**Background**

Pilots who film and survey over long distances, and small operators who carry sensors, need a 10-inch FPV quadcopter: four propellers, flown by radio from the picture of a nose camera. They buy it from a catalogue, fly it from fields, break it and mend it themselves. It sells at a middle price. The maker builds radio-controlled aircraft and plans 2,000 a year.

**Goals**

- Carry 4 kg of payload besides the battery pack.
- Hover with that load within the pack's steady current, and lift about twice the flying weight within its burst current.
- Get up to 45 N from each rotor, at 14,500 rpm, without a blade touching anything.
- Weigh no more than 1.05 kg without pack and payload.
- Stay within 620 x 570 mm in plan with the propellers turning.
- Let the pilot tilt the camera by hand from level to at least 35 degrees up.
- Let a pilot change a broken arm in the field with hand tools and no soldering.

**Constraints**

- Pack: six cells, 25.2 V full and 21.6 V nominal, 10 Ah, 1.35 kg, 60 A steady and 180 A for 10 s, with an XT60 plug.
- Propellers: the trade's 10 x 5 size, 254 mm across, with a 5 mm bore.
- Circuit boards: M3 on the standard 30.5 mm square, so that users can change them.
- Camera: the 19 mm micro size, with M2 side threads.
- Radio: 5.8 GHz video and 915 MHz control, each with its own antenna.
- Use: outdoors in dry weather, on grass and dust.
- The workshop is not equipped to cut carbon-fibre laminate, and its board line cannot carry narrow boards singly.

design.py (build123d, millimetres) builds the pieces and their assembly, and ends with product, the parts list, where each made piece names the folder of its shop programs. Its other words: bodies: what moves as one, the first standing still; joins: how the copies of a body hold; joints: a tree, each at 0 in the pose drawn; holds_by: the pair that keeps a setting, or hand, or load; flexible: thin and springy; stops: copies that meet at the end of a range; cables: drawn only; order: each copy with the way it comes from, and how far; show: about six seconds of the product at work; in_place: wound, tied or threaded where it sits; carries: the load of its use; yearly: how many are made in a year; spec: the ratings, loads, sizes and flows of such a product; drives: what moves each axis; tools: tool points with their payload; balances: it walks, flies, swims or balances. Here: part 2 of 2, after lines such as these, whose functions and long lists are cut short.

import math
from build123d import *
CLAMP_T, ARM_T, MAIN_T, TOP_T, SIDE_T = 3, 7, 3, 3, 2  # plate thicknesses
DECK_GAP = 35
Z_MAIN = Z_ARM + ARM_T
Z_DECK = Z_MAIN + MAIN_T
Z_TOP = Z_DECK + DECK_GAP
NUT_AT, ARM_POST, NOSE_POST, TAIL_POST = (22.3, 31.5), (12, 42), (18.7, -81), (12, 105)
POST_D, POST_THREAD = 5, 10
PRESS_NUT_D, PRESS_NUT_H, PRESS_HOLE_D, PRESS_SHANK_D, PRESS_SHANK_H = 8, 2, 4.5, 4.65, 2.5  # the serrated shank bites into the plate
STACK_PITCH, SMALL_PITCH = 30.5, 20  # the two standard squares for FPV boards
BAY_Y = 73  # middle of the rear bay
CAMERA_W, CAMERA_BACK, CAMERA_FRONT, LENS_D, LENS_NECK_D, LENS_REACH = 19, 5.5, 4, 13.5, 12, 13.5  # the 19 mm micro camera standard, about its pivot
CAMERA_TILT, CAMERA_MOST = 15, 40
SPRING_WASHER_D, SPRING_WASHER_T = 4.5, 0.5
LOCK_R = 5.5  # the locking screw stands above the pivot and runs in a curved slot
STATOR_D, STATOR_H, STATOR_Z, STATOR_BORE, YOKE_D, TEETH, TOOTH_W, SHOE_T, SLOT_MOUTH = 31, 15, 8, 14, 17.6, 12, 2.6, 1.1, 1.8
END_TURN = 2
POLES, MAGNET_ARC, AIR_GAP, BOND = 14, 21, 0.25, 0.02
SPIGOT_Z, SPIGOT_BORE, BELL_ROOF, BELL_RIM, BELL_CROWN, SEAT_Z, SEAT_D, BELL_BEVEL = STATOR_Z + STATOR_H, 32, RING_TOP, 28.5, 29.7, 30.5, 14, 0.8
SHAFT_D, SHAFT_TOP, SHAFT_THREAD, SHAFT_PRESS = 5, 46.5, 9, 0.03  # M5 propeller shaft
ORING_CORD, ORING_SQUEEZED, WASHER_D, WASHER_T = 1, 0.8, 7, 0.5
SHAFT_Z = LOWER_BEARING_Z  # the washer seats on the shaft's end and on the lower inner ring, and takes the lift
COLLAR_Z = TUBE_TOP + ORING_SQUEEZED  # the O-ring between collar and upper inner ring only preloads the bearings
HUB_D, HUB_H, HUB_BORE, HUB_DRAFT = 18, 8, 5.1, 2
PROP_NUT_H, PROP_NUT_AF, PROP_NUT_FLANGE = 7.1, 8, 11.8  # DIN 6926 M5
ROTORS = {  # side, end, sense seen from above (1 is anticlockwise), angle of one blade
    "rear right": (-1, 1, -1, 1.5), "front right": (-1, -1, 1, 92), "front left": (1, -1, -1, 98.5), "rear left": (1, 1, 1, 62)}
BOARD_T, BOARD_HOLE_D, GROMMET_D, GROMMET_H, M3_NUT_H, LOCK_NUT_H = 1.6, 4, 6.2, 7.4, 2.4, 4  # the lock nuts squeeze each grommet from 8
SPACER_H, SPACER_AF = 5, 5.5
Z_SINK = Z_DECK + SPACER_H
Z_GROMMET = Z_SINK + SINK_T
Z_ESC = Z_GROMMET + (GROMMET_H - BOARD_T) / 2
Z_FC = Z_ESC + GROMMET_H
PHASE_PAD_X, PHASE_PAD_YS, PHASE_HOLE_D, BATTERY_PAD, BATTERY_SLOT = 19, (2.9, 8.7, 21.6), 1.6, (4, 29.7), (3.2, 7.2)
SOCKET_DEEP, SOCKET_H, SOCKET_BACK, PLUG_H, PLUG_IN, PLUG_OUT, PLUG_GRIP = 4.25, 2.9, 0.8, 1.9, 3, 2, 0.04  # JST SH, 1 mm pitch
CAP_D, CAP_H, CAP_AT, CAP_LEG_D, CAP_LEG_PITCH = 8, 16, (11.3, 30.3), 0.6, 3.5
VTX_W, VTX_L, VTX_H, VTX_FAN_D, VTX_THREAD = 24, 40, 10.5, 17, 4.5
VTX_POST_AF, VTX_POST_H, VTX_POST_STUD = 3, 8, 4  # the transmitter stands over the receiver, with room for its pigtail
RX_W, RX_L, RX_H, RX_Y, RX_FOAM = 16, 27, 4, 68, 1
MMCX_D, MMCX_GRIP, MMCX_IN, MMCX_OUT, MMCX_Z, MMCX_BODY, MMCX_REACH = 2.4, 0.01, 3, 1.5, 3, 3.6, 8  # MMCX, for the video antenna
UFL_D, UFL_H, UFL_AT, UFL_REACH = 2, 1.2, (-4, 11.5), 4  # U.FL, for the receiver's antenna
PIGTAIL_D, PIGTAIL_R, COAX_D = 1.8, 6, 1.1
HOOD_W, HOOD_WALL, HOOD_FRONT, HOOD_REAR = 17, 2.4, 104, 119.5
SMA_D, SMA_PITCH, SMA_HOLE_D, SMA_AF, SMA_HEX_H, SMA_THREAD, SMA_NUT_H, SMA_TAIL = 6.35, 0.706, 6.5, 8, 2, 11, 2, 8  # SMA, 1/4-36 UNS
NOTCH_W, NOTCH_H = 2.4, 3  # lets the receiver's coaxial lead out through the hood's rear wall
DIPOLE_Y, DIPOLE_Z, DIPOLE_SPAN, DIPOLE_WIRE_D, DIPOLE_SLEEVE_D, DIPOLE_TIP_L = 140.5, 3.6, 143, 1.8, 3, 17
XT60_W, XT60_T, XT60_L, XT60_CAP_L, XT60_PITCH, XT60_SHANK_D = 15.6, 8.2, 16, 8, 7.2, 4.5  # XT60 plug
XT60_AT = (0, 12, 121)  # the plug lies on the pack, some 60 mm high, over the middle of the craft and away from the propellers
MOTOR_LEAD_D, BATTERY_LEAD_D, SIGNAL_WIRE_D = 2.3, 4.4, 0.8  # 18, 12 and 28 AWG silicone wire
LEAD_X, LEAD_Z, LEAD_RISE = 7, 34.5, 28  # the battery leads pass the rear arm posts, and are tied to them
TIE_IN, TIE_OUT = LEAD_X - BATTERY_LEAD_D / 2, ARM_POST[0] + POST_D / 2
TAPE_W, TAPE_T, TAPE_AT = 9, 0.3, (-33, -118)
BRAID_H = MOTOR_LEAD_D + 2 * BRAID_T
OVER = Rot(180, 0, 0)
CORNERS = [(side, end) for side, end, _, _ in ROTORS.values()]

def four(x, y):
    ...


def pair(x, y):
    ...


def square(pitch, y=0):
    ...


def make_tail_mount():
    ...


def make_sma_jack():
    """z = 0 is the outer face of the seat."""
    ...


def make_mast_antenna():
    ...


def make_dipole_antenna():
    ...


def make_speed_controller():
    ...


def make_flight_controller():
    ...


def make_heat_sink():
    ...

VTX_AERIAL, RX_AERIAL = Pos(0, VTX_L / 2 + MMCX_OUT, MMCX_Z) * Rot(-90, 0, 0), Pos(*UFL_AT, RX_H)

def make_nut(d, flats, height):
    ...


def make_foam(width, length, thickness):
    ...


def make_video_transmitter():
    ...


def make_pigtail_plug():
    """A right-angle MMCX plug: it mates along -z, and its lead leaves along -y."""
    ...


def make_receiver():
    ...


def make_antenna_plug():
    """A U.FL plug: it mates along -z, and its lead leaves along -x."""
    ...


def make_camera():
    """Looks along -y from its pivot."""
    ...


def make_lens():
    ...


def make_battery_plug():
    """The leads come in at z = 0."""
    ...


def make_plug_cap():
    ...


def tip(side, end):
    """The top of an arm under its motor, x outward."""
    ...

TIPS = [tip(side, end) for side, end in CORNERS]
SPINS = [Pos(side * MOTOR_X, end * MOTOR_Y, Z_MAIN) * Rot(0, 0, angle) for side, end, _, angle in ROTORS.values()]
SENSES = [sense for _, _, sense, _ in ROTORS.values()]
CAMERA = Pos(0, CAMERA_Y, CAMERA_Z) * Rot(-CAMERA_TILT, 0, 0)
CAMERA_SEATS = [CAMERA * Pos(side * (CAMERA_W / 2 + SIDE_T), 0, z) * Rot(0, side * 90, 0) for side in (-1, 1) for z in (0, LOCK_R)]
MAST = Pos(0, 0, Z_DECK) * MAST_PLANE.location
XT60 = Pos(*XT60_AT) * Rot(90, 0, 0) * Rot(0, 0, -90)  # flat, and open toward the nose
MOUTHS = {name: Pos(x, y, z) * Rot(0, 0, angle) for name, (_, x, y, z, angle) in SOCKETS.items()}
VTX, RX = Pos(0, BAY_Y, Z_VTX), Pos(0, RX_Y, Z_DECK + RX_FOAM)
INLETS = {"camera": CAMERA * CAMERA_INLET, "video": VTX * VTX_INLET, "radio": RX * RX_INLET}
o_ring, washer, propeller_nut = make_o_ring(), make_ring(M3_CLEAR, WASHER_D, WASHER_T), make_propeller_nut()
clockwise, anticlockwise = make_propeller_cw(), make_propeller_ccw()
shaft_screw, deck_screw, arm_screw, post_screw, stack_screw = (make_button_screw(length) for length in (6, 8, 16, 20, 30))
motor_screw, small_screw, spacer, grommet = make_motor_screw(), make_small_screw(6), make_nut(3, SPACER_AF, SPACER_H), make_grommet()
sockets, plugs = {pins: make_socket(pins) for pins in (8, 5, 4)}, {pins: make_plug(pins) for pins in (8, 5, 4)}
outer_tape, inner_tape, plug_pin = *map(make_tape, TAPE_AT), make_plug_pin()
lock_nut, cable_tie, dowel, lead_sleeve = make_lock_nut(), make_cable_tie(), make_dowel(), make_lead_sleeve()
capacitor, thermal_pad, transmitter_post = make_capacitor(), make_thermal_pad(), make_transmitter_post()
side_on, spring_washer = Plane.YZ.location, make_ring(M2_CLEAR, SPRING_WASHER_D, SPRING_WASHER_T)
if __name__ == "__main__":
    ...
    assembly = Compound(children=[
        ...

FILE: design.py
        *[place * Pos(0, 0, COLLAR_Z - ORING_SQUEEZED / 2) * o_ring for place in SPINS],  # Shaft O-ring
        *[place * Pos(0, 0, SHAFT_Z - WASHER_T) * washer for place in SPINS],  # Shaft washer
        *[place * Pos(0, 0, SHAFT_Z - WASHER_T) * OVER * shaft_screw for place in SPINS],  # Shaft screw
        *[place * Pos(0, 0, SEAT_Z) * clockwise for place, sense in zip(SPINS, SENSES) if sense < 0],  # Propeller CW
        *[place * Pos(0, 0, SEAT_Z) * anticlockwise for place, sense in zip(SPINS, SENSES) if sense > 0],  # Propeller CCW
        *[place * Pos(0, 0, SEAT_Z + HUB_H) * propeller_nut for place in SPINS],  # Propeller nut
        *[place * lead_sleeve for place in TIPS],  # Lead sleeve
        *[place * Pos(TAPE_AT[0], 0, 0) * outer_tape for place in TIPS],  # Outer tape
        *[place * Pos(TAPE_AT[1], 0, 0) * inner_tape for place in TIPS],  # Inner tape
        *[Pos(x, y, Z_MAIN) * OVER * stack_screw for x, y in square(STACK_PITCH)],  # Stack screw
        *[Pos(x, y, Z_DECK) * spacer for x, y in square(STACK_PITCH)],  # Stack spacer
        Pos(0, 0, Z_SINK) * make_heat_sink(),  # Heat sink-1
        *[Pos(0, 0, Z_GROMMET) * Rot(0, 0, angle) * thermal_pad for angle in (0, 180)],  # Thermal pad
        *[Pos(x, y, Z_GROMMET + 2 * GROMMET_H) * lock_nut for x, y in square(STACK_PITCH)],  # Stack lock nut
        *[Pos(x, y, z) * grommet for z in (Z_GROMMET, Z_GROMMET + GROMMET_H) for x, y in square(STACK_PITCH)],  # Grommet
        Pos(0, 0, Z_ESC) * make_speed_controller(),  # Speed controller board-1
        Pos(0, 0, Z_FC) * make_flight_controller(),  # Flight controller board-1
        *[MOUTHS[name] * sockets[8] for name in ("esc", "fc")],  # Socket 8-way
        *[MOUTHS[name] * plugs[8] for name in ("esc", "fc")],  # Plug 8-way
        MOUTHS["video"] * sockets[5],  # Socket 5-way-1
        *[place * plugs[5] for place in (MOUTHS["video"], INLETS["video"])],  # Plug 5-way
        *[MOUTHS[name] * sockets[4] for name in ("camera", "radio")],  # Socket 4-way
        *[ends[name] * plugs[4] for ends in (MOUTHS, INLETS) for name in ("camera", "radio")],  # Plug 4-way
        *[Pos(x, y, Z_ESC + BOARD_T) * capacitor for x, y in four(*CAP_AT)],  # Capacitor
        VTX * make_video_transmitter(),  # Video transmitter-1
        VTX * VTX_AERIAL * make_pigtail_plug(),  # Pigtail plug-1
        *[Pos(x, y, Z_DECK) * transmitter_post for x, y in square(SMALL_PITCH, BAY_Y)],  # Transmitter post
        *[Pos(x, y, Z_MAIN) * OVER * small_screw for x, y in square(SMALL_PITCH, BAY_Y)],  # Transmitter screw
        RX * make_receiver(),  # Radio receiver-1
        RX * RX_AERIAL * make_antenna_plug(),  # Antenna plug-1
        Pos(0, RX_Y, Z_DECK) * make_foam(RX_W - 4, RX_L - 4, RX_FOAM),  # Receiver foam-1
        CAMERA * make_camera(),  # Camera-1
        CAMERA * make_lens(),  # Camera lens-1
        *[place * spring_washer for place in CAMERA_SEATS],  # Camera spring washer
        *[place * Pos(0, 0, SPRING_WASHER_T) * small_screw for place in CAMERA_SEATS],  # Camera screw
        Pos(0, 0, Z_DECK) * make_tail_mount(),  # Tail mount-1
        MAST * make_sma_jack(),  # SMA jack-1
        MAST * make_nut(SMA_D, SMA_AF, SMA_NUT_H),  # SMA nut-1
        MAST * make_mast_antenna(),  # Video antenna-1
        Pos(0, DIPOLE_Y, Z_DECK + DIPOLE_Z) * make_dipole_antenna(),  # Receiver antenna-1
        *[Pos(x, y, LEAD_Z) * Rot((LEAD_RISE - 90) / 2, 0, 0) * cable_tie for x, y in pair((TIE_IN + TIE_OUT) / 2, ARM_POST[1])],  # Cable tie
        XT60 * make_battery_plug(),  # Battery plug-1
        XT60 * make_plug_cap(),  # Battery plug cap-1
        *[XT60 * Pos(0, y * XT60_PITCH / 2, XT60_CAP_L + XT60_L / 2) * plug_pin for y in (-1, 1)],  # Battery plug pin
    ])


# ---- The product ----
def copies(name, first, last=None):
    return [f"{name}-{k}" for k in range(first, (last or first) + 1)]


def share(name, k, each):
    """The copies that belong to motor k."""
    return copies(name, (k - 1) * each + 1, k * each)


def propeller_of(k):
    return f"Propeller {'CCW' if SENSES[k - 1] > 0 else 'CW'}-{(k + 1) // 2}"


def thread(d, pitch, start, stop, male=False):
    return {"male": male, "d": d, "pitch": pitch, "from": list(start), "to": list(stop)}


def spot(place, x=0, y=0, z=0):
    return [round(v, 2) for v in (place * Pos(x, y, z)).position]


def way(place, x=0, y=0, z=0):
    return [round(v, 3) for v in (place * Pos(x, y, z)).position - place.position]


def cable(d, colour, *points):
    """Points are (place, direction) on the frame, or (body, place, direction)."""
    return {"d": d, "finish": f"{colour} plastic", "through": [["frame", *map(list, p)] if len(p) == 2 else [p[0], *map(list, p[1:])] for p in points]}


def motor_lead(side, end, k):
    """Lead k, counted from the waist outward, runs from the winding through the sleeve on the arm to its pad."""
    place, across = tip(side, end), (k - 1) * side * end * MOTOR_LEAD_D
    inward, top = way(place, -1), Z_ESC + BOARD_T + MOTOR_LEAD_D / 2
    (x, y), heading = [((28.6, 20), (-0.5, -0.85, -0.15)), ((27, 22), (-0.5, -0.85, -0.15)), ((26.6, 27), (-0.9, -0.4, -0.15))][k]
    free = [((38.4 - 2.1 * k, 37.2 + 1.5 * k, Z_DECK + 3 + k), (-0.5, -0.8, 0.3)), ((x, y, top - 1 + k / 2), (-0.48, -0.85, 0.2)), ((PHASE_PAD_X, PHASE_PAD_YS[k], top), heading)]
    return cable(MOTOR_LEAD_D, "black",
                 (spot(place, -12.5, across, STATOR_Z - END_TURN - 1.9), way(place, -1, 0, -0.3)), (spot(place, TAPE_AT[0] + TAPE_W / 2, across, BRAID_H / 2), inward),
                 (spot(place, TAPE_AT[1] - TAPE_W / 2, across, BRAID_H / 2), inward), *[[(side * x, end * y, z) for x, y, z in point] for point in free])


def battery_lead(side, colour):
    """Red is on -x. The leads climb behind the pack and run forward over it."""
    (x, y), under = BATTERY_PAD, Z_TOP - BATTERY_LEAD_D / 2 - 2.5
    return cable(BATTERY_LEAD_D, colour,
                 ((side * x, y - BATTERY_SLOT[1] / 3, Z_ESC + BOARD_T + BATTERY_LEAD_D / 2), (side * 0.2, 0.93, 0.3)), ((side * LEAD_X, ARM_POST[1], LEAD_Z), way(Rot(LEAD_RISE, 0, 0), y=1)),
                 ((side * LEAD_X, 70, under), (0, 1, 0)), ((side * 3, 91, under), (-side * 0.1, 1, 0)), ((side * 2.4, 109, Z_TOP + 1), (0, 0.75, 0.66)),
                 ((side * 3, 121, 77), (0, 0, 1)), ((side * XT60_PITCH / 2, 77, XT60_AT[2]), FORE), (spot(XT60, 0, side * XT60_PITCH / 2), way(XT60, z=1)), (spot(XT60, 0, side * XT60_PITCH / 2, XT60_CAP_L), way(XT60, z=1)))


def harness(socket, far, colours, route, body="frame"):
    """One wire from each pin of a plug to the plug at far; route gives the places and directions of the middle of the ribbon."""
    mouth, wires = MOUTHS[socket], []
    for k, colour in enumerate(colours):
        x = (k - (len(colours) - 1) / 2) * way(mouth, 1)[0]
        start, stop = (spot(end, x * way(end, 1)[0], -PLUG_OUT, SOCKET_H / 2) for end in (mouth, far))
        wires.append(cable(SIGNAL_WIRE_D, colour, (start, way(mouth, y=-1)), *[((u + x, v, w), along) for (u, v, w), along in route], (body, stop, way(far, y=1))))
    return wires


def put(names, direction=(0, 0, 1), travel=30):
    return {"put": [names] if isinstance(names, str) else names, "from": list(direction), "travel": travel}


def motor_steps(k):
    lower, upper = ([f"Bearing outer ring-{n}", f"Bearing inner ring-{n}"] for n in (2 * k - 1, 2 * k))
    rotor = [{"put": [f"Rotor bell-{k}"]}, put(f"Rotor shaft-{k}", BELOW), put(f"Rotor flux ring-{k}", BELOW), *[put(share(name, k, POLES // 2), BELOW) for name in POLARITIES],
             put(f"Shaft O-ring-{k}", BELOW)]  # once its glue has set, the rotor is spun and trimmed to G6.3 with balancing putty under the bell's roof
    motor = [{"put": [f"Motor base-{k}"]}, put(lower, BELOW), put(upper), put([f"Stator core-{k}", f"Stator winding-{k}"]), put(f"@rotor {k}"),
             put(f"Shaft washer-{k}", BELOW), put(f"Shaft screw-{k}", BELOW)]
    return [{"group": f"rotor {k}", "steps": rotor}, {"group": f"motor {k}", "steps": motor}, put(f"@motor {k}"), put(share("Motor screw", k, 4), BELOW)]


def magnets_of(k):
    return [magnet for name in POLARITIES for magnet in share(name, k, POLES // 2)]


def motor_joins(k):
    return [[f"Stator core-{k}", f"Motor base-{k}", "glue"], [f"Rotor shaft-{k}", f"Rotor bell-{k}", "press"], [f"Rotor flux ring-{k}", f"Rotor bell-{k}", "glue"],
            *[[ring, f"Motor base-{k}", "press"] for ring in share("Bearing outer ring", k, 2)],
            *[[magnet, f"Rotor flux ring-{k}", "glue"] for magnet in magnets_of(k)],
            *[[f"{tape}-{k}", f"{under}-{k}", "glue"] for tape in ("Outer tape", "Inner tape") for under in ("Arm", "Lead sleeve")]]


def locked_threads():
    pairs = [(f"Shaft screw-{k}", f"Rotor shaft-{k}") for k in MOTORS] + [(screw, f"Motor base-{k}") for k in MOTORS for screw in share("Motor screw", k, 4)]
    pairs += [(post, "Video transmitter-1") for post in copies("Transmitter post", 1, 4)]
    for screws, nuts in [(copies("Arm screw", 1, 4), copies("Press nut", 1, 4)), (copies("Stack screw", 1, 4), copies("Stack spacer", 1, 4)),
                         (copies("Transmitter screw", 1, 4), copies("Transmitter post", 1, 4)),
                         (copies("Long arm screw", 1, 4) + copies("Deck screw", 1, 12), 2 * copies("Standoff", 1, 8))]:
        pairs += zip(screws, nuts)
    return [[*two, "glue"] for two in pairs]


def spin(turns, yaw=0):
    return {name: sense * 360 * (turns + sense * yaw) for name, sense in zip(ROTORS, SENSES)}


BELOW, FORE, AFT, MOTORS = (0, 0, -1), (0, -1, 0), (0, 1, 0), range(1, 5)
POLARITIES = ("Rotor magnet north", "Rotor magnet south")
PHENOLIC = "phenolic laminate"
CARBON = "carbon fibre laminate"  # cut outside
BLACK_STEEL = {"finish": "blackened steel"}
STATOR = "wound stator for brushless outrunner motor 3115, 12 slots, 900 KV, 25.2 V, 88 A"
BEARING = "ball bearing 685ZZ P5, 5 x 11 x 5, two shields, greased for life"  # class P5 holds the width to 0/-0.04, so the O-ring stays squeezed
FPV_CAMERA = "analogue FPV camera 19 x 19 mm, 2.1 mm lens, 5 V 0.6 W"
XT60_PLUG = "XT60H battery plug, male, 60 A"
MAGNET = {"material": "neodymium", "finish": "nickel", "grams": 0.8}
RATED_TORQUE, PEAK_TORQUE = 0.45, 0.9  # the motor's own, at 43 A and 85 A
TOP_RPM, TOP_THRUST, PAYLOAD_KG, PACK_KG = 14500, 45, 4, 1.35
VOLTS = 25.2
PLUGGED = [("Plug 8-way-1", "Socket 8-way-1"), ("Plug 8-way-2", "Socket 8-way-2"), ("Plug 5-way-1", "Socket 5-way-1"), ("Plug 5-way-2", "Video transmitter-1"),
           ("Plug 4-way-1", "Socket 4-way-1"), ("Plug 4-way-2", "Socket 4-way-2"), ("Plug 4-way-3", "Camera-1"), ("Plug 4-way-4", "Radio receiver-1"),
           ("Pigtail plug-1", "Video transmitter-1"), ("Antenna plug-1", "Radio receiver-1")]

product = {
    "name": "10-inch FPV quadcopter",
    "yearly": 2000,
    "pieces": {
        "Main plate": {"folder": "main_plate", "material": PHENOLIC, "finish": "#515154 plastic"},
        "Clamp plate": {"folder": "clamp_plate", "material": PHENOLIC, "finish": "#3a3a3c plastic"},
        "Top plate": {"folder": "top_plate", "material": PHENOLIC, "finish": "#66666a plastic"},
        "Arm": {"folder": "arm", "material": CARBON, "finish": "#333335 plastic"},
        "Camera plate": {"folder": "camera_plate", "material": PHENOLIC, "finish": "#3a3a3c plastic"},
        "Battery pad": {"folder": "battery_pad", "material": "rubber EPDM", "finish": "black rubber"},
        "Motor base": {"folder": "motor_base", "material": "aluminium 7075-T6", "finish": "black anodised"},
        "Rotor bell": {"folder": "rotor_bell", "material": "aluminium 7075-T6", "finish": "black anodised"},
        "Rotor flux ring": {"folder": "flux_ring", "material": "mild steel S235", "finish": "blackened steel"},
        "Rotor shaft": {"folder": "rotor_shaft", "material": "stainless steel 420", "finish": "stainless steel"},
        "Propeller CW": {"folder": "propeller_cw", "material": "PA6-GF30", "finish": "#29292b plastic"},
        "Propeller CCW": {"folder": "propeller_ccw", "material": "PA6-GF30", "finish": "#29292b plastic"},
        "Tail mount": {"folder": "tail_mount", "material": "TPU", "finish": "black plastic"},
        "Speed controller board": {"folder": "speed_controller", "material": "FR4", "finish": "black plastic"},
        "Flight controller board": {"folder": "flight_controller", "material": "FR4", "finish": "black plastic"},
        "Heat sink": {"folder": "heat_sink", "material": "aluminium 6063-T6", "finish": "black anodised"},
        "Thermal pad": {"folder": "thermal_pad", "material": "silicone", "finish": "#8a8f98 rubber"},
        "Stator core": {"bought": STATOR, "material": "electrical steel", "finish": "dark grey paint", "grams": 33},
        "Stator winding": {"bought": STATOR, "material": "copper", "finish": "#2e1d14 paint", "grams": 21},
        "Rotor magnet north": {"bought": "arc magnet N52H 15 x 6 x 1.2, north pole inside, nickel plated", **MAGNET},
        "Rotor magnet south": {"bought": "arc magnet N52H 15 x 6 x 1.2, south pole inside, nickel plated", **MAGNET},
        "Bearing outer ring": {"bought": BEARING, "material": "steel"},
        "Bearing inner ring": {"bought": BEARING, "material": "steel"},
        "Shaft O-ring": {"bought": "ORING 5x1", "material": "rubber NBR", "finish": "black rubber"},
        "Shaft washer": {"bought": "ISO7089 M3", "finish": "brass"},
        "Shaft screw": {"bought": "ISO7380 M3x6", **BLACK_STEEL},
        "Deck screw": {"bought": "ISO7380 M3x8", **BLACK_STEEL},
        "Arm screw": {"bought": "ISO7380 M3x16", **BLACK_STEEL},
        "Long arm screw": {"bought": "ISO7380 M3x20", **BLACK_STEEL},
        "Stack screw": {"bought": "ISO7380 M3x30", **BLACK_STEEL},
        "Motor screw": {"bought": "ISO4762 M3x12", **BLACK_STEEL},
        "Camera screw": {"bought": "ISO4762 M2x6", **BLACK_STEEL},
        "Camera spring washer": {"bought": "DIN137 M2", **BLACK_STEEL},
        "Transmitter screw": {"bought": "ISO4762 M2x6", **BLACK_STEEL},
        "Arm dowel": {"bought": "ISO2338 3x10"},
        "Stack spacer": {"bought": "hexagon spacer nut M3 x 5, threaded through, brass", "material": "brass", "finish": "brass", "grams": 0.8, "threads": [thread(3, 0.5, (0, 0, 0), (0, 0, SPACER_H))]},
        "Transmitter post": {"bought": "hexagon standoff M2 x 8 + 4, male-female, 3 across flats, brass", "material": "brass", "finish": "brass", "grams": 0.5,
                             "threads": [thread(2, 0.4, (0, 0, 0), (0, 0, VTX_THREAD)), thread(2, 0.4, (0, 0, VTX_POST_H), (0, 0, VTX_POST_H + VTX_POST_STUD), True)]},
        "Stack lock nut": {"bought": "ISO10511 M3"},
        "Cable tie": {"bought": "cable tie 2.5 x 100, nylon, 80 N", "material": "pa66", "finish": "black plastic", "grams": 0.2, "flexible": True},
        "Propeller nut": {"bought": "flanged nylon-insert lock nut M5, DIN 6926", "material": "steel", "grams": 1.8, **BLACK_STEEL, "threads": [thread(SHAFT_D, 0.8, (0, 0, 0), (0, 0, PROP_NUT_H))]},
        "Press nut": {"bought": "press nut M3, serrated shank for a 4.5 hole, flange 8", "material": "steel", "finish": "nickel", "grams": 0.8, "threads": [thread(3, 0.5, (0, 0, -PRESS_SHANK_H), (0, 0, PRESS_NUT_H))]},
        "Standoff": {"bought": "aluminium round standoff M3 x 35, female-female, outside 5", "material": "aluminium 6061", "finish": "black anodised", "grams": 1.5,
                     "threads": [thread(3, 0.5, (0, 0, 0), (0, 0, POST_THREAD)), thread(3, 0.5, (0, 0, DECK_GAP), (0, 0, DECK_GAP - POST_THREAD))]},
        "Grommet": {"bought": "silicone damping grommet M3 x 8 for a 4 mm hole", "material": "silicone", "finish": "#d9a520 rubber", "grams": 0.2},
        "Lead sleeve": {"bought": "braided PET sleeving 6 mm", "material": "PET", "finish": "#1d1d1f fabric", "grams": 0.4},
        "Outer tape": {"bought": "adhesive cloth tape 9 mm", "material": "fabric", "finish": "#202022 fabric", "grams": 0.1},
        "Inner tape": {"bought": "adhesive cloth tape 9 mm wide", "material": "fabric", "finish": "#202022 fabric", "grams": 0.1},
        "Socket 8-way": {"bought": "JST SH socket SM08B-SRSS-TB, 8-way, 1 A", "material": "PA6", "finish": "#e8dfc8 plastic", "grams": 0.2},
        "Plug 8-way": {"bought": "JST SH plug SHR-08V-S, 8-way, 1 A", "material": "PA6", "finish": "white plastic", "grams": 0.1},
        "Socket 5-way": {"bought": "JST SH socket SM05B-SRSS-TB, 5-way, 1 A", "material": "PA6", "finish": "#e8dfc8 plastic", "grams": 0.1},
        "Plug 5-way": {"bought": "JST SH plug SHR-05V-S, 5-way, 1 A", "material": "PA6", "finish": "white plastic", "grams": 0.1},
        "Socket 4-way": {"bought": "JST SH socket SM04B-SRSS-TB, 4-way, 1 A", "material": "PA6", "finish": "#e8dfc8 plastic", "grams": 0.1},
        "Plug 4-way": {"bought": "JST SH plug SHR-04V-S, 4-way, 1 A", "material": "PA6", "finish": "white plastic", "grams": 0.1},
        "Capacitor": {"bought": "polymer capacitor 470 uF 35 V, 8 x 16, 16 milliohm, ripple 4.5 A", "material": "aluminium", "finish": "#1c2430 plastic", "grams": 1.2},
        "Receiver foam": {"bought": "double-sided foam tape 1 mm", "material": "foam", "finish": "dark grey foam", "grams": 0.1},
        "Video transmitter": {"bought": "video transmitter 5.8 GHz with heat sink and fan, 9 V 8 W", "material": "aluminium", "finish": "aluminium", "grams": 15,
                              "threads": [thread(2, 0.4, (x, y, 0), (x, y, VTX_THREAD)) for x, y in square(SMALL_PITCH)]},
        "Radio receiver": {"bought": "radio control receiver 915 MHz in shrink sleeve, 5 V 0.5 W", "material": "FR4", "finish": "black plastic", "grams": 2},
        "Camera": {"bought": FPV_CAMERA, "material": "ABS", "finish": "black plastic", "grams": 5.5,  # its threads are brass inserts
                   "threads": [thread(2, 0.4, (side * CAMERA_W / 2, 0, z), (side * (CAMERA_W / 2 - 4), 0, z)) for side in (-1, 1) for z in (0, LOCK_R)]},
        "Camera lens": {"bought": FPV_CAMERA, "material": "glass", "finish": "clear", "grams": 0.5},
        "SMA jack": {"bought": "SMA bulkhead jack on a 60 mm pigtail", "material": "brass", "finish": "brass", "grams": 3,
                     "threads": [thread(SMA_D, SMA_PITCH, (0, 0, -HOOD_WALL), (0, 0, SMA_THREAD - HOOD_WALL), True)]},
        "Pigtail plug": {"bought": "MMCX right-angle plug, crimped on the pigtail", "material": "brass", "finish": "brass", "grams": 0.6},
        "Antenna plug": {"bought": "U.FL plug, crimped on the antenna's lead", "material": "brass", "finish": "brass", "grams": 0.1},
        "SMA nut": {"bought": "SMA panel nut 1/4-36", "material": "brass", "finish": "brass", "grams": 0.4, "threads": [thread(SMA_D, SMA_PITCH, (0, 0, 0), (0, 0, SMA_NUT_H))]},
        "Video antenna": {"bought": "circularly polarised antenna 5.8 GHz, SMA, 160 mm", "material": "ABS", "finish": "black plastic", "grams": 11,
                          "threads": [thread(SMA_D, SMA_PITCH, (0, 0, SMA_NUT_H + 1), (0, 0, SMA_THREAD - HOOD_WALL))]},
        "Receiver antenna": {"bought": "T dipole antenna 915 MHz", "material": "PVC", "finish": "black plastic", "grams": 3},
        "Battery plug": {"bought": XT60_PLUG, "material": "PA6", "finish": "#f2d93b plastic", "grams": 1.3},
        "Battery plug cap": {"bought": XT60_PLUG, "material": "PA6", "finish": "#6a6a6a plastic", "grams": 0.6},
        "Battery plug pin": {"bought": XT60_PLUG, "material": "brass", "finish": "brass", "grams": 1.1},
    },
    "bodies": {
        "frame": ["Main plate-1"],
        **{f"{name} rotor": [*(f"{piece}-{k}" for piece in ("Rotor bell", "Rotor flux ring", "Rotor shaft", "Shaft O-ring", "Shaft washer", "Shaft screw", "Propeller nut")), propeller_of(k),
                             *magnets_of(k), *share("Bearing inner ring", k, 2)] for k, name in zip(MOTORS, ROTORS)},
        "camera": ["Camera-1", "Camera lens-1", "Plug 4-way-3", *copies("Camera screw", 1, 4), *copies("Camera spring washer", 1, 4)],
    },
    "joins": [
        *[join for k in MOTORS for join in motor_joins(k)],
        *locked_threads(),  # medium thread locker, which a hex key undoes
        ["Cable tie-1", "Standoff-1", "tie"], ["Cable tie-2", "Standoff-4", "tie"],
        *[[part, "Main plate-1", "press"] for part in copies("Press nut", 1, 4) + copies("Arm dowel", 1, 4)],
        *[[pad, "Top plate-1", "glue"] for pad in copies("Battery pad", 1, 2)],
        *[[pad, "Heat sink-1", "glue"] for pad in copies("Thermal pad", 1, 2)],
        *[[part, "Speed controller board-1", "solder"] for part in ["Socket 8-way-1", *copies("Capacitor", 1, 4)]],
        *[[socket, "Flight controller board-1", "solder"] for socket in ["Socket 8-way-2", "Socket 5-way-1", *copies("Socket 4-way", 1, 2)]],
        *[[*two, "press"] for two in PLUGGED],  # held by their contacts and ribs, and pulled by hand
        ["Receiver foam-1", "Main plate-1", "glue"], ["Radio receiver-1", "Receiver foam-1", "glue"],
        ["Tail mount-1", "Standoff-7", "press"], ["Tail mount-1", "Standoff-8", "press"], ["Receiver antenna-1", "Tail mount-1", "snap"],
        ["Camera lens-1", "Camera-1", "glue"], *[[pin, "Battery plug-1", "press"] for pin in copies("Battery plug pin", 1, 2)],  # both come joined from their makers
    ],
    "joints": [
        *[{"name": name, "type": "hinge", "on": "frame", "moves": f"{name} rotor", "at": spot(place, z=STATOR_Z), "axis": [0, 0, 1]} for name, place in zip(ROTORS, TIPS)],
        {"name": "camera tilt", "type": "hinge", "on": "frame", "moves": "camera", "at": spot(CAMERA), "axis": [-1, 0, 0], "range": [-CAMERA_TILT, CAMERA_MOST - CAMERA_TILT],
         "holds_by": ["Camera screw-2", "Camera plate-1"]},
    ],
    "stops": [{"joint": "camera tilt", "at": angle - CAMERA_TILT, "between": ["Camera screw-2", "Camera plate-1"]} for angle in (0, CAMERA_MOST)],
    "drives": [{"joint": name, "by": [f"Stator core-{k}", magnets_of(k)[0]], "rated": RATED_TORQUE, "peak": PEAK_TORQUE, "speed": TOP_RPM * 6, "brake": False} for k, name in zip(MOTORS, ROTORS)],
    "tools": [{"on": "Top plate-1", "at": [0, 0, Z_TOP + TOP_T], "payload_kg": PAYLOAD_KG}],
    "balances": True,
    # Rails: the six-cell 10 Ah pack, which is not fitted, gives 21.6 to 25.2 V through the XT60 plug and 12 AWG leads: 60 A without pause, which hovers the full load, and 180 A for 10 s, which lifts twice its weight.
    #   On the speed controller four polymer cans and 48 ceramics beside the bridges take the ripple, and a suppressor clamps the surges.
    #   The speed controller makes 10 V for its gate drivers and 3.3 V for its processors, and passes the pack's voltage up the eight-wire harness.
    #   The flight controller makes 5 V (camera and receiver, 0.2 A), 9 V (video transmitter and its fan, 0.9 A) and 3.3 V (its own chips); its converters give 3 A, each socket 1 A.
    # Motors 1 to 4: channels 1 to 4 of the speed controller, by three 18 AWG leads. They have no brake or encoder: the channel reads their back-EMF.
    #   Each channel's processor reads its own low-side shunt through two Kelvin tracks, and holds its motor to 85 A at the peak and 60 A for longer.
    #   The sum of the four goes up the harness, and the flight controller holds the pack to the two currents above.
    # Camera, video transmitter and receiver: a harness each from the flight controller, with a plug at both ends. Each antenna has its coaxial lead and plug.
    # Stop: the pilot's arming switch and the failsafe act through the receiver; there is no fuse or main switch, and pulling the plug isolates the craft.
    "cables": [
        *[motor_lead(side, end, k) for side, end in CORNERS for k in range(3)],
        battery_lead(-1, "#e02a2e"), battery_lead(1, "black"),
        *harness("esc", MOUTHS["fc"], ("black", "red", "white", "orange", "green", "blue", "yellow", "grey"), [((-1.3, -40.5, 31.5), (0, 0, 1)), ((-2, -35, 36), (-0.1, 1, 0))]),
        *harness("camera", INLETS["camera"], ("red", "black", "yellow", "white"), [((4.7, -31, 35), (0, -1, 0)), ((4.5, -48, 30), (0, -1, -0.3)), ((2, -66, 28), (-0.1, -1, 0.2))], "camera"),
        *harness("video", INLETS["video"], ("red", "black", "yellow", "green", "white"), [((2.6, 31, 37.5), (-0.25, 1, 0.1)), ((0.3, 43, 35), (0, 0.6, -0.8))]),
        *harness("radio", INLETS["radio"], ("red", "black", "yellow", "white"), [((-1.8, 30, 34.5), (0.3, 1, -0.1)), ((0, 40, 27), (0, 0.4, -0.9))]),
        cable(PIGTAIL_D, "#b98a5a", *[(spot(VTX * VTX_AERIAL, x, -MMCX_REACH - rise, MMCX_BODY / 2), along) for x, rise, along in ((0, 0, (0, 0, 1)), (PIGTAIL_R, PIGTAIL_R, (1, 0, 0)), (2 * PIGTAIL_R, 0, BELOW))],
              ((12.5, 93.5, 21), (-0.25, -0.45, -0.86)), ((5.5, 91.5, 16.3), (-0.92, 0.35, -0.15)), ((0.5, 98.5, 16.4), (-0.2, 0.95, 0.22)), (spot(MAST, z=-HOOD_WALL - SMA_TAIL), way(MAST, z=1))),
        cable(COAX_D, "black", (spot(RX * RX_AERIAL, -UFL_REACH, 0, UFL_H), (-1, 0, 0)), ((-14.5, 79, 21), (-1, 0, 0)), ((-20.5, 85, 21), AFT), ((-13, 93, 19.5), (0.85, 0.5, -0.15)),
              ((-4.5, 102, Z_DECK + 1.5), (0.3, 0.95, 0)), ((0, HOOD_REAR - HOOD_WALL, Z_DECK + NOTCH_H / 2), AFT), ((0, DIPOLE_Y - 7, Z_DECK + DIPOLE_Z), AFT)),
    ],

    "order": [
        {"put": ["Main plate-1"]}, put(copies("Press nut", 1, 4)), put(copies("Arm dowel", 1, 4), BELOW), put(copies("Stack screw", 1, 4), BELOW, 40), put(copies("Stack spacer", 1, 4)),
        *[put(f"Arm-{k}", BELOW) for k in MOTORS], put("Clamp plate-1", BELOW), put(copies("Arm screw", 1, 4), BELOW),
        put(copies("Standoff", 1, 8)), put(copies("Long arm screw", 1, 4), BELOW), put(copies("Deck screw", 1, 4), BELOW),
        *[step for k in MOTORS for step in motor_steps(k)], put(copies("Lead sleeve", 1, 4)),
        put("Heat sink-1", travel=40), put(copies("Thermal pad", 1, 2)),
        {"group": "speed controller", "steps": [{"put": ["Speed controller board-1"]}, put("Socket 8-way-1"), put(copies("Capacitor", 1, 4)), put(copies("Grommet", 1, 4)), put("Plug 8-way-1", FORE, 5)]},
        put("@speed controller", travel=40),
        put(["Battery plug-1", "Battery plug cap-1", *copies("Battery plug pin", 1, 2)]), {"put": copies("Cable tie", 1, 2), "in_place": "tied"},
        {"put": [*copies("Outer tape", 1, 4), *copies("Inner tape", 1, 4)], "in_place": "wound"},
        {"group": "flight controller", "steps": [{"put": ["Flight controller board-1"]}, put(["Socket 8-way-2", "Socket 5-way-1", *copies("Socket 4-way", 1, 2)]), put(copies("Grommet", 5, 8)),
                                                 put("Plug 4-way-1", FORE, 5), put(["Plug 5-way-1", "Plug 4-way-2"], AFT, 5)]},
        put("@flight controller"), put(copies("Stack lock nut", 1, 4)), put("Plug 8-way-2", FORE, 5),
        {"group": "tail", "steps": [{"put": ["Tail mount-1"]}, put("SMA jack-1", way(MAST, z=-1)), put("SMA nut-1", way(MAST, z=1)), put("Receiver antenna-1")]}, put("@tail", travel=40),
        put("Video antenna-1", way(MAST, z=1)),
        put("Receiver foam-1"), put("Radio receiver-1"), put("Plug 4-way-4", FORE, 5), put("Antenna plug-1"),
        {"group": "transmitter", "steps": [{"put": ["Video transmitter-1"]}, put(copies("Transmitter post", 1, 4), BELOW)]}, put("@transmitter", travel=40), put(copies("Transmitter screw", 1, 4), BELOW),
        put("Plug 5-way-2", FORE, 5), put("Pigtail plug-1", AFT, 5),
        {"group": "nose", "steps": [{"put": ["Camera-1", "Camera lens-1"]}, put("Camera plate-1", (-1, 0, 0)), put("Camera plate-2", (1, 0, 0)),
                                    *[put(copies(name, k, k + 1), (side, 0, 0)) for side, k in ((-1, 1), (1, 3)) for name in ("Camera spring washer", "Camera screw")]]},
        put("@nose", travel=40), put("Plug 4-way-3", way(CAMERA, y=1), 5),
        put("Top plate-1", travel=20), put(copies("Deck screw", 5, 12)), put(copies("Battery pad", 1, 2)), put([propeller_of(k) for k in MOTORS]), put(copies("Propeller nut", 1, 4)),
    ],
    "show": [
        {"move": {"camera tilt": CAMERA_MOST - CAMERA_TILT}, "seconds": 0.8}, {"move": {"camera tilt": 0}, "seconds": 0.6},
        {"move": spin(1), "seconds": 1.2, "steady": True}, {"move": spin(5), "seconds": 2, "steady": True}, {"move": spin(9, 1), "seconds": 1.6, "steady": True},
    ],
    "carries": [{"on": copies("Battery pad", 1, 2), "newtons": (PAYLOAD_KG + PACK_KG) * 10}],  # the user's straps round the top plate hold pack and payload
    "spec": {"grams": 1000,  # without a battery; the sum of the parts and their leads
             "volts": VOLTS, "mates": [["Main plate-1", f"holes {STACK_PITCH}"]],
             "loads": [{"on": "Rotor bell-1", "newtons": TOP_THRUST, "way": [0, 0, 1]}, {"joint": "rear right", "newton_metres": PEAK_TORQUE}]},
}
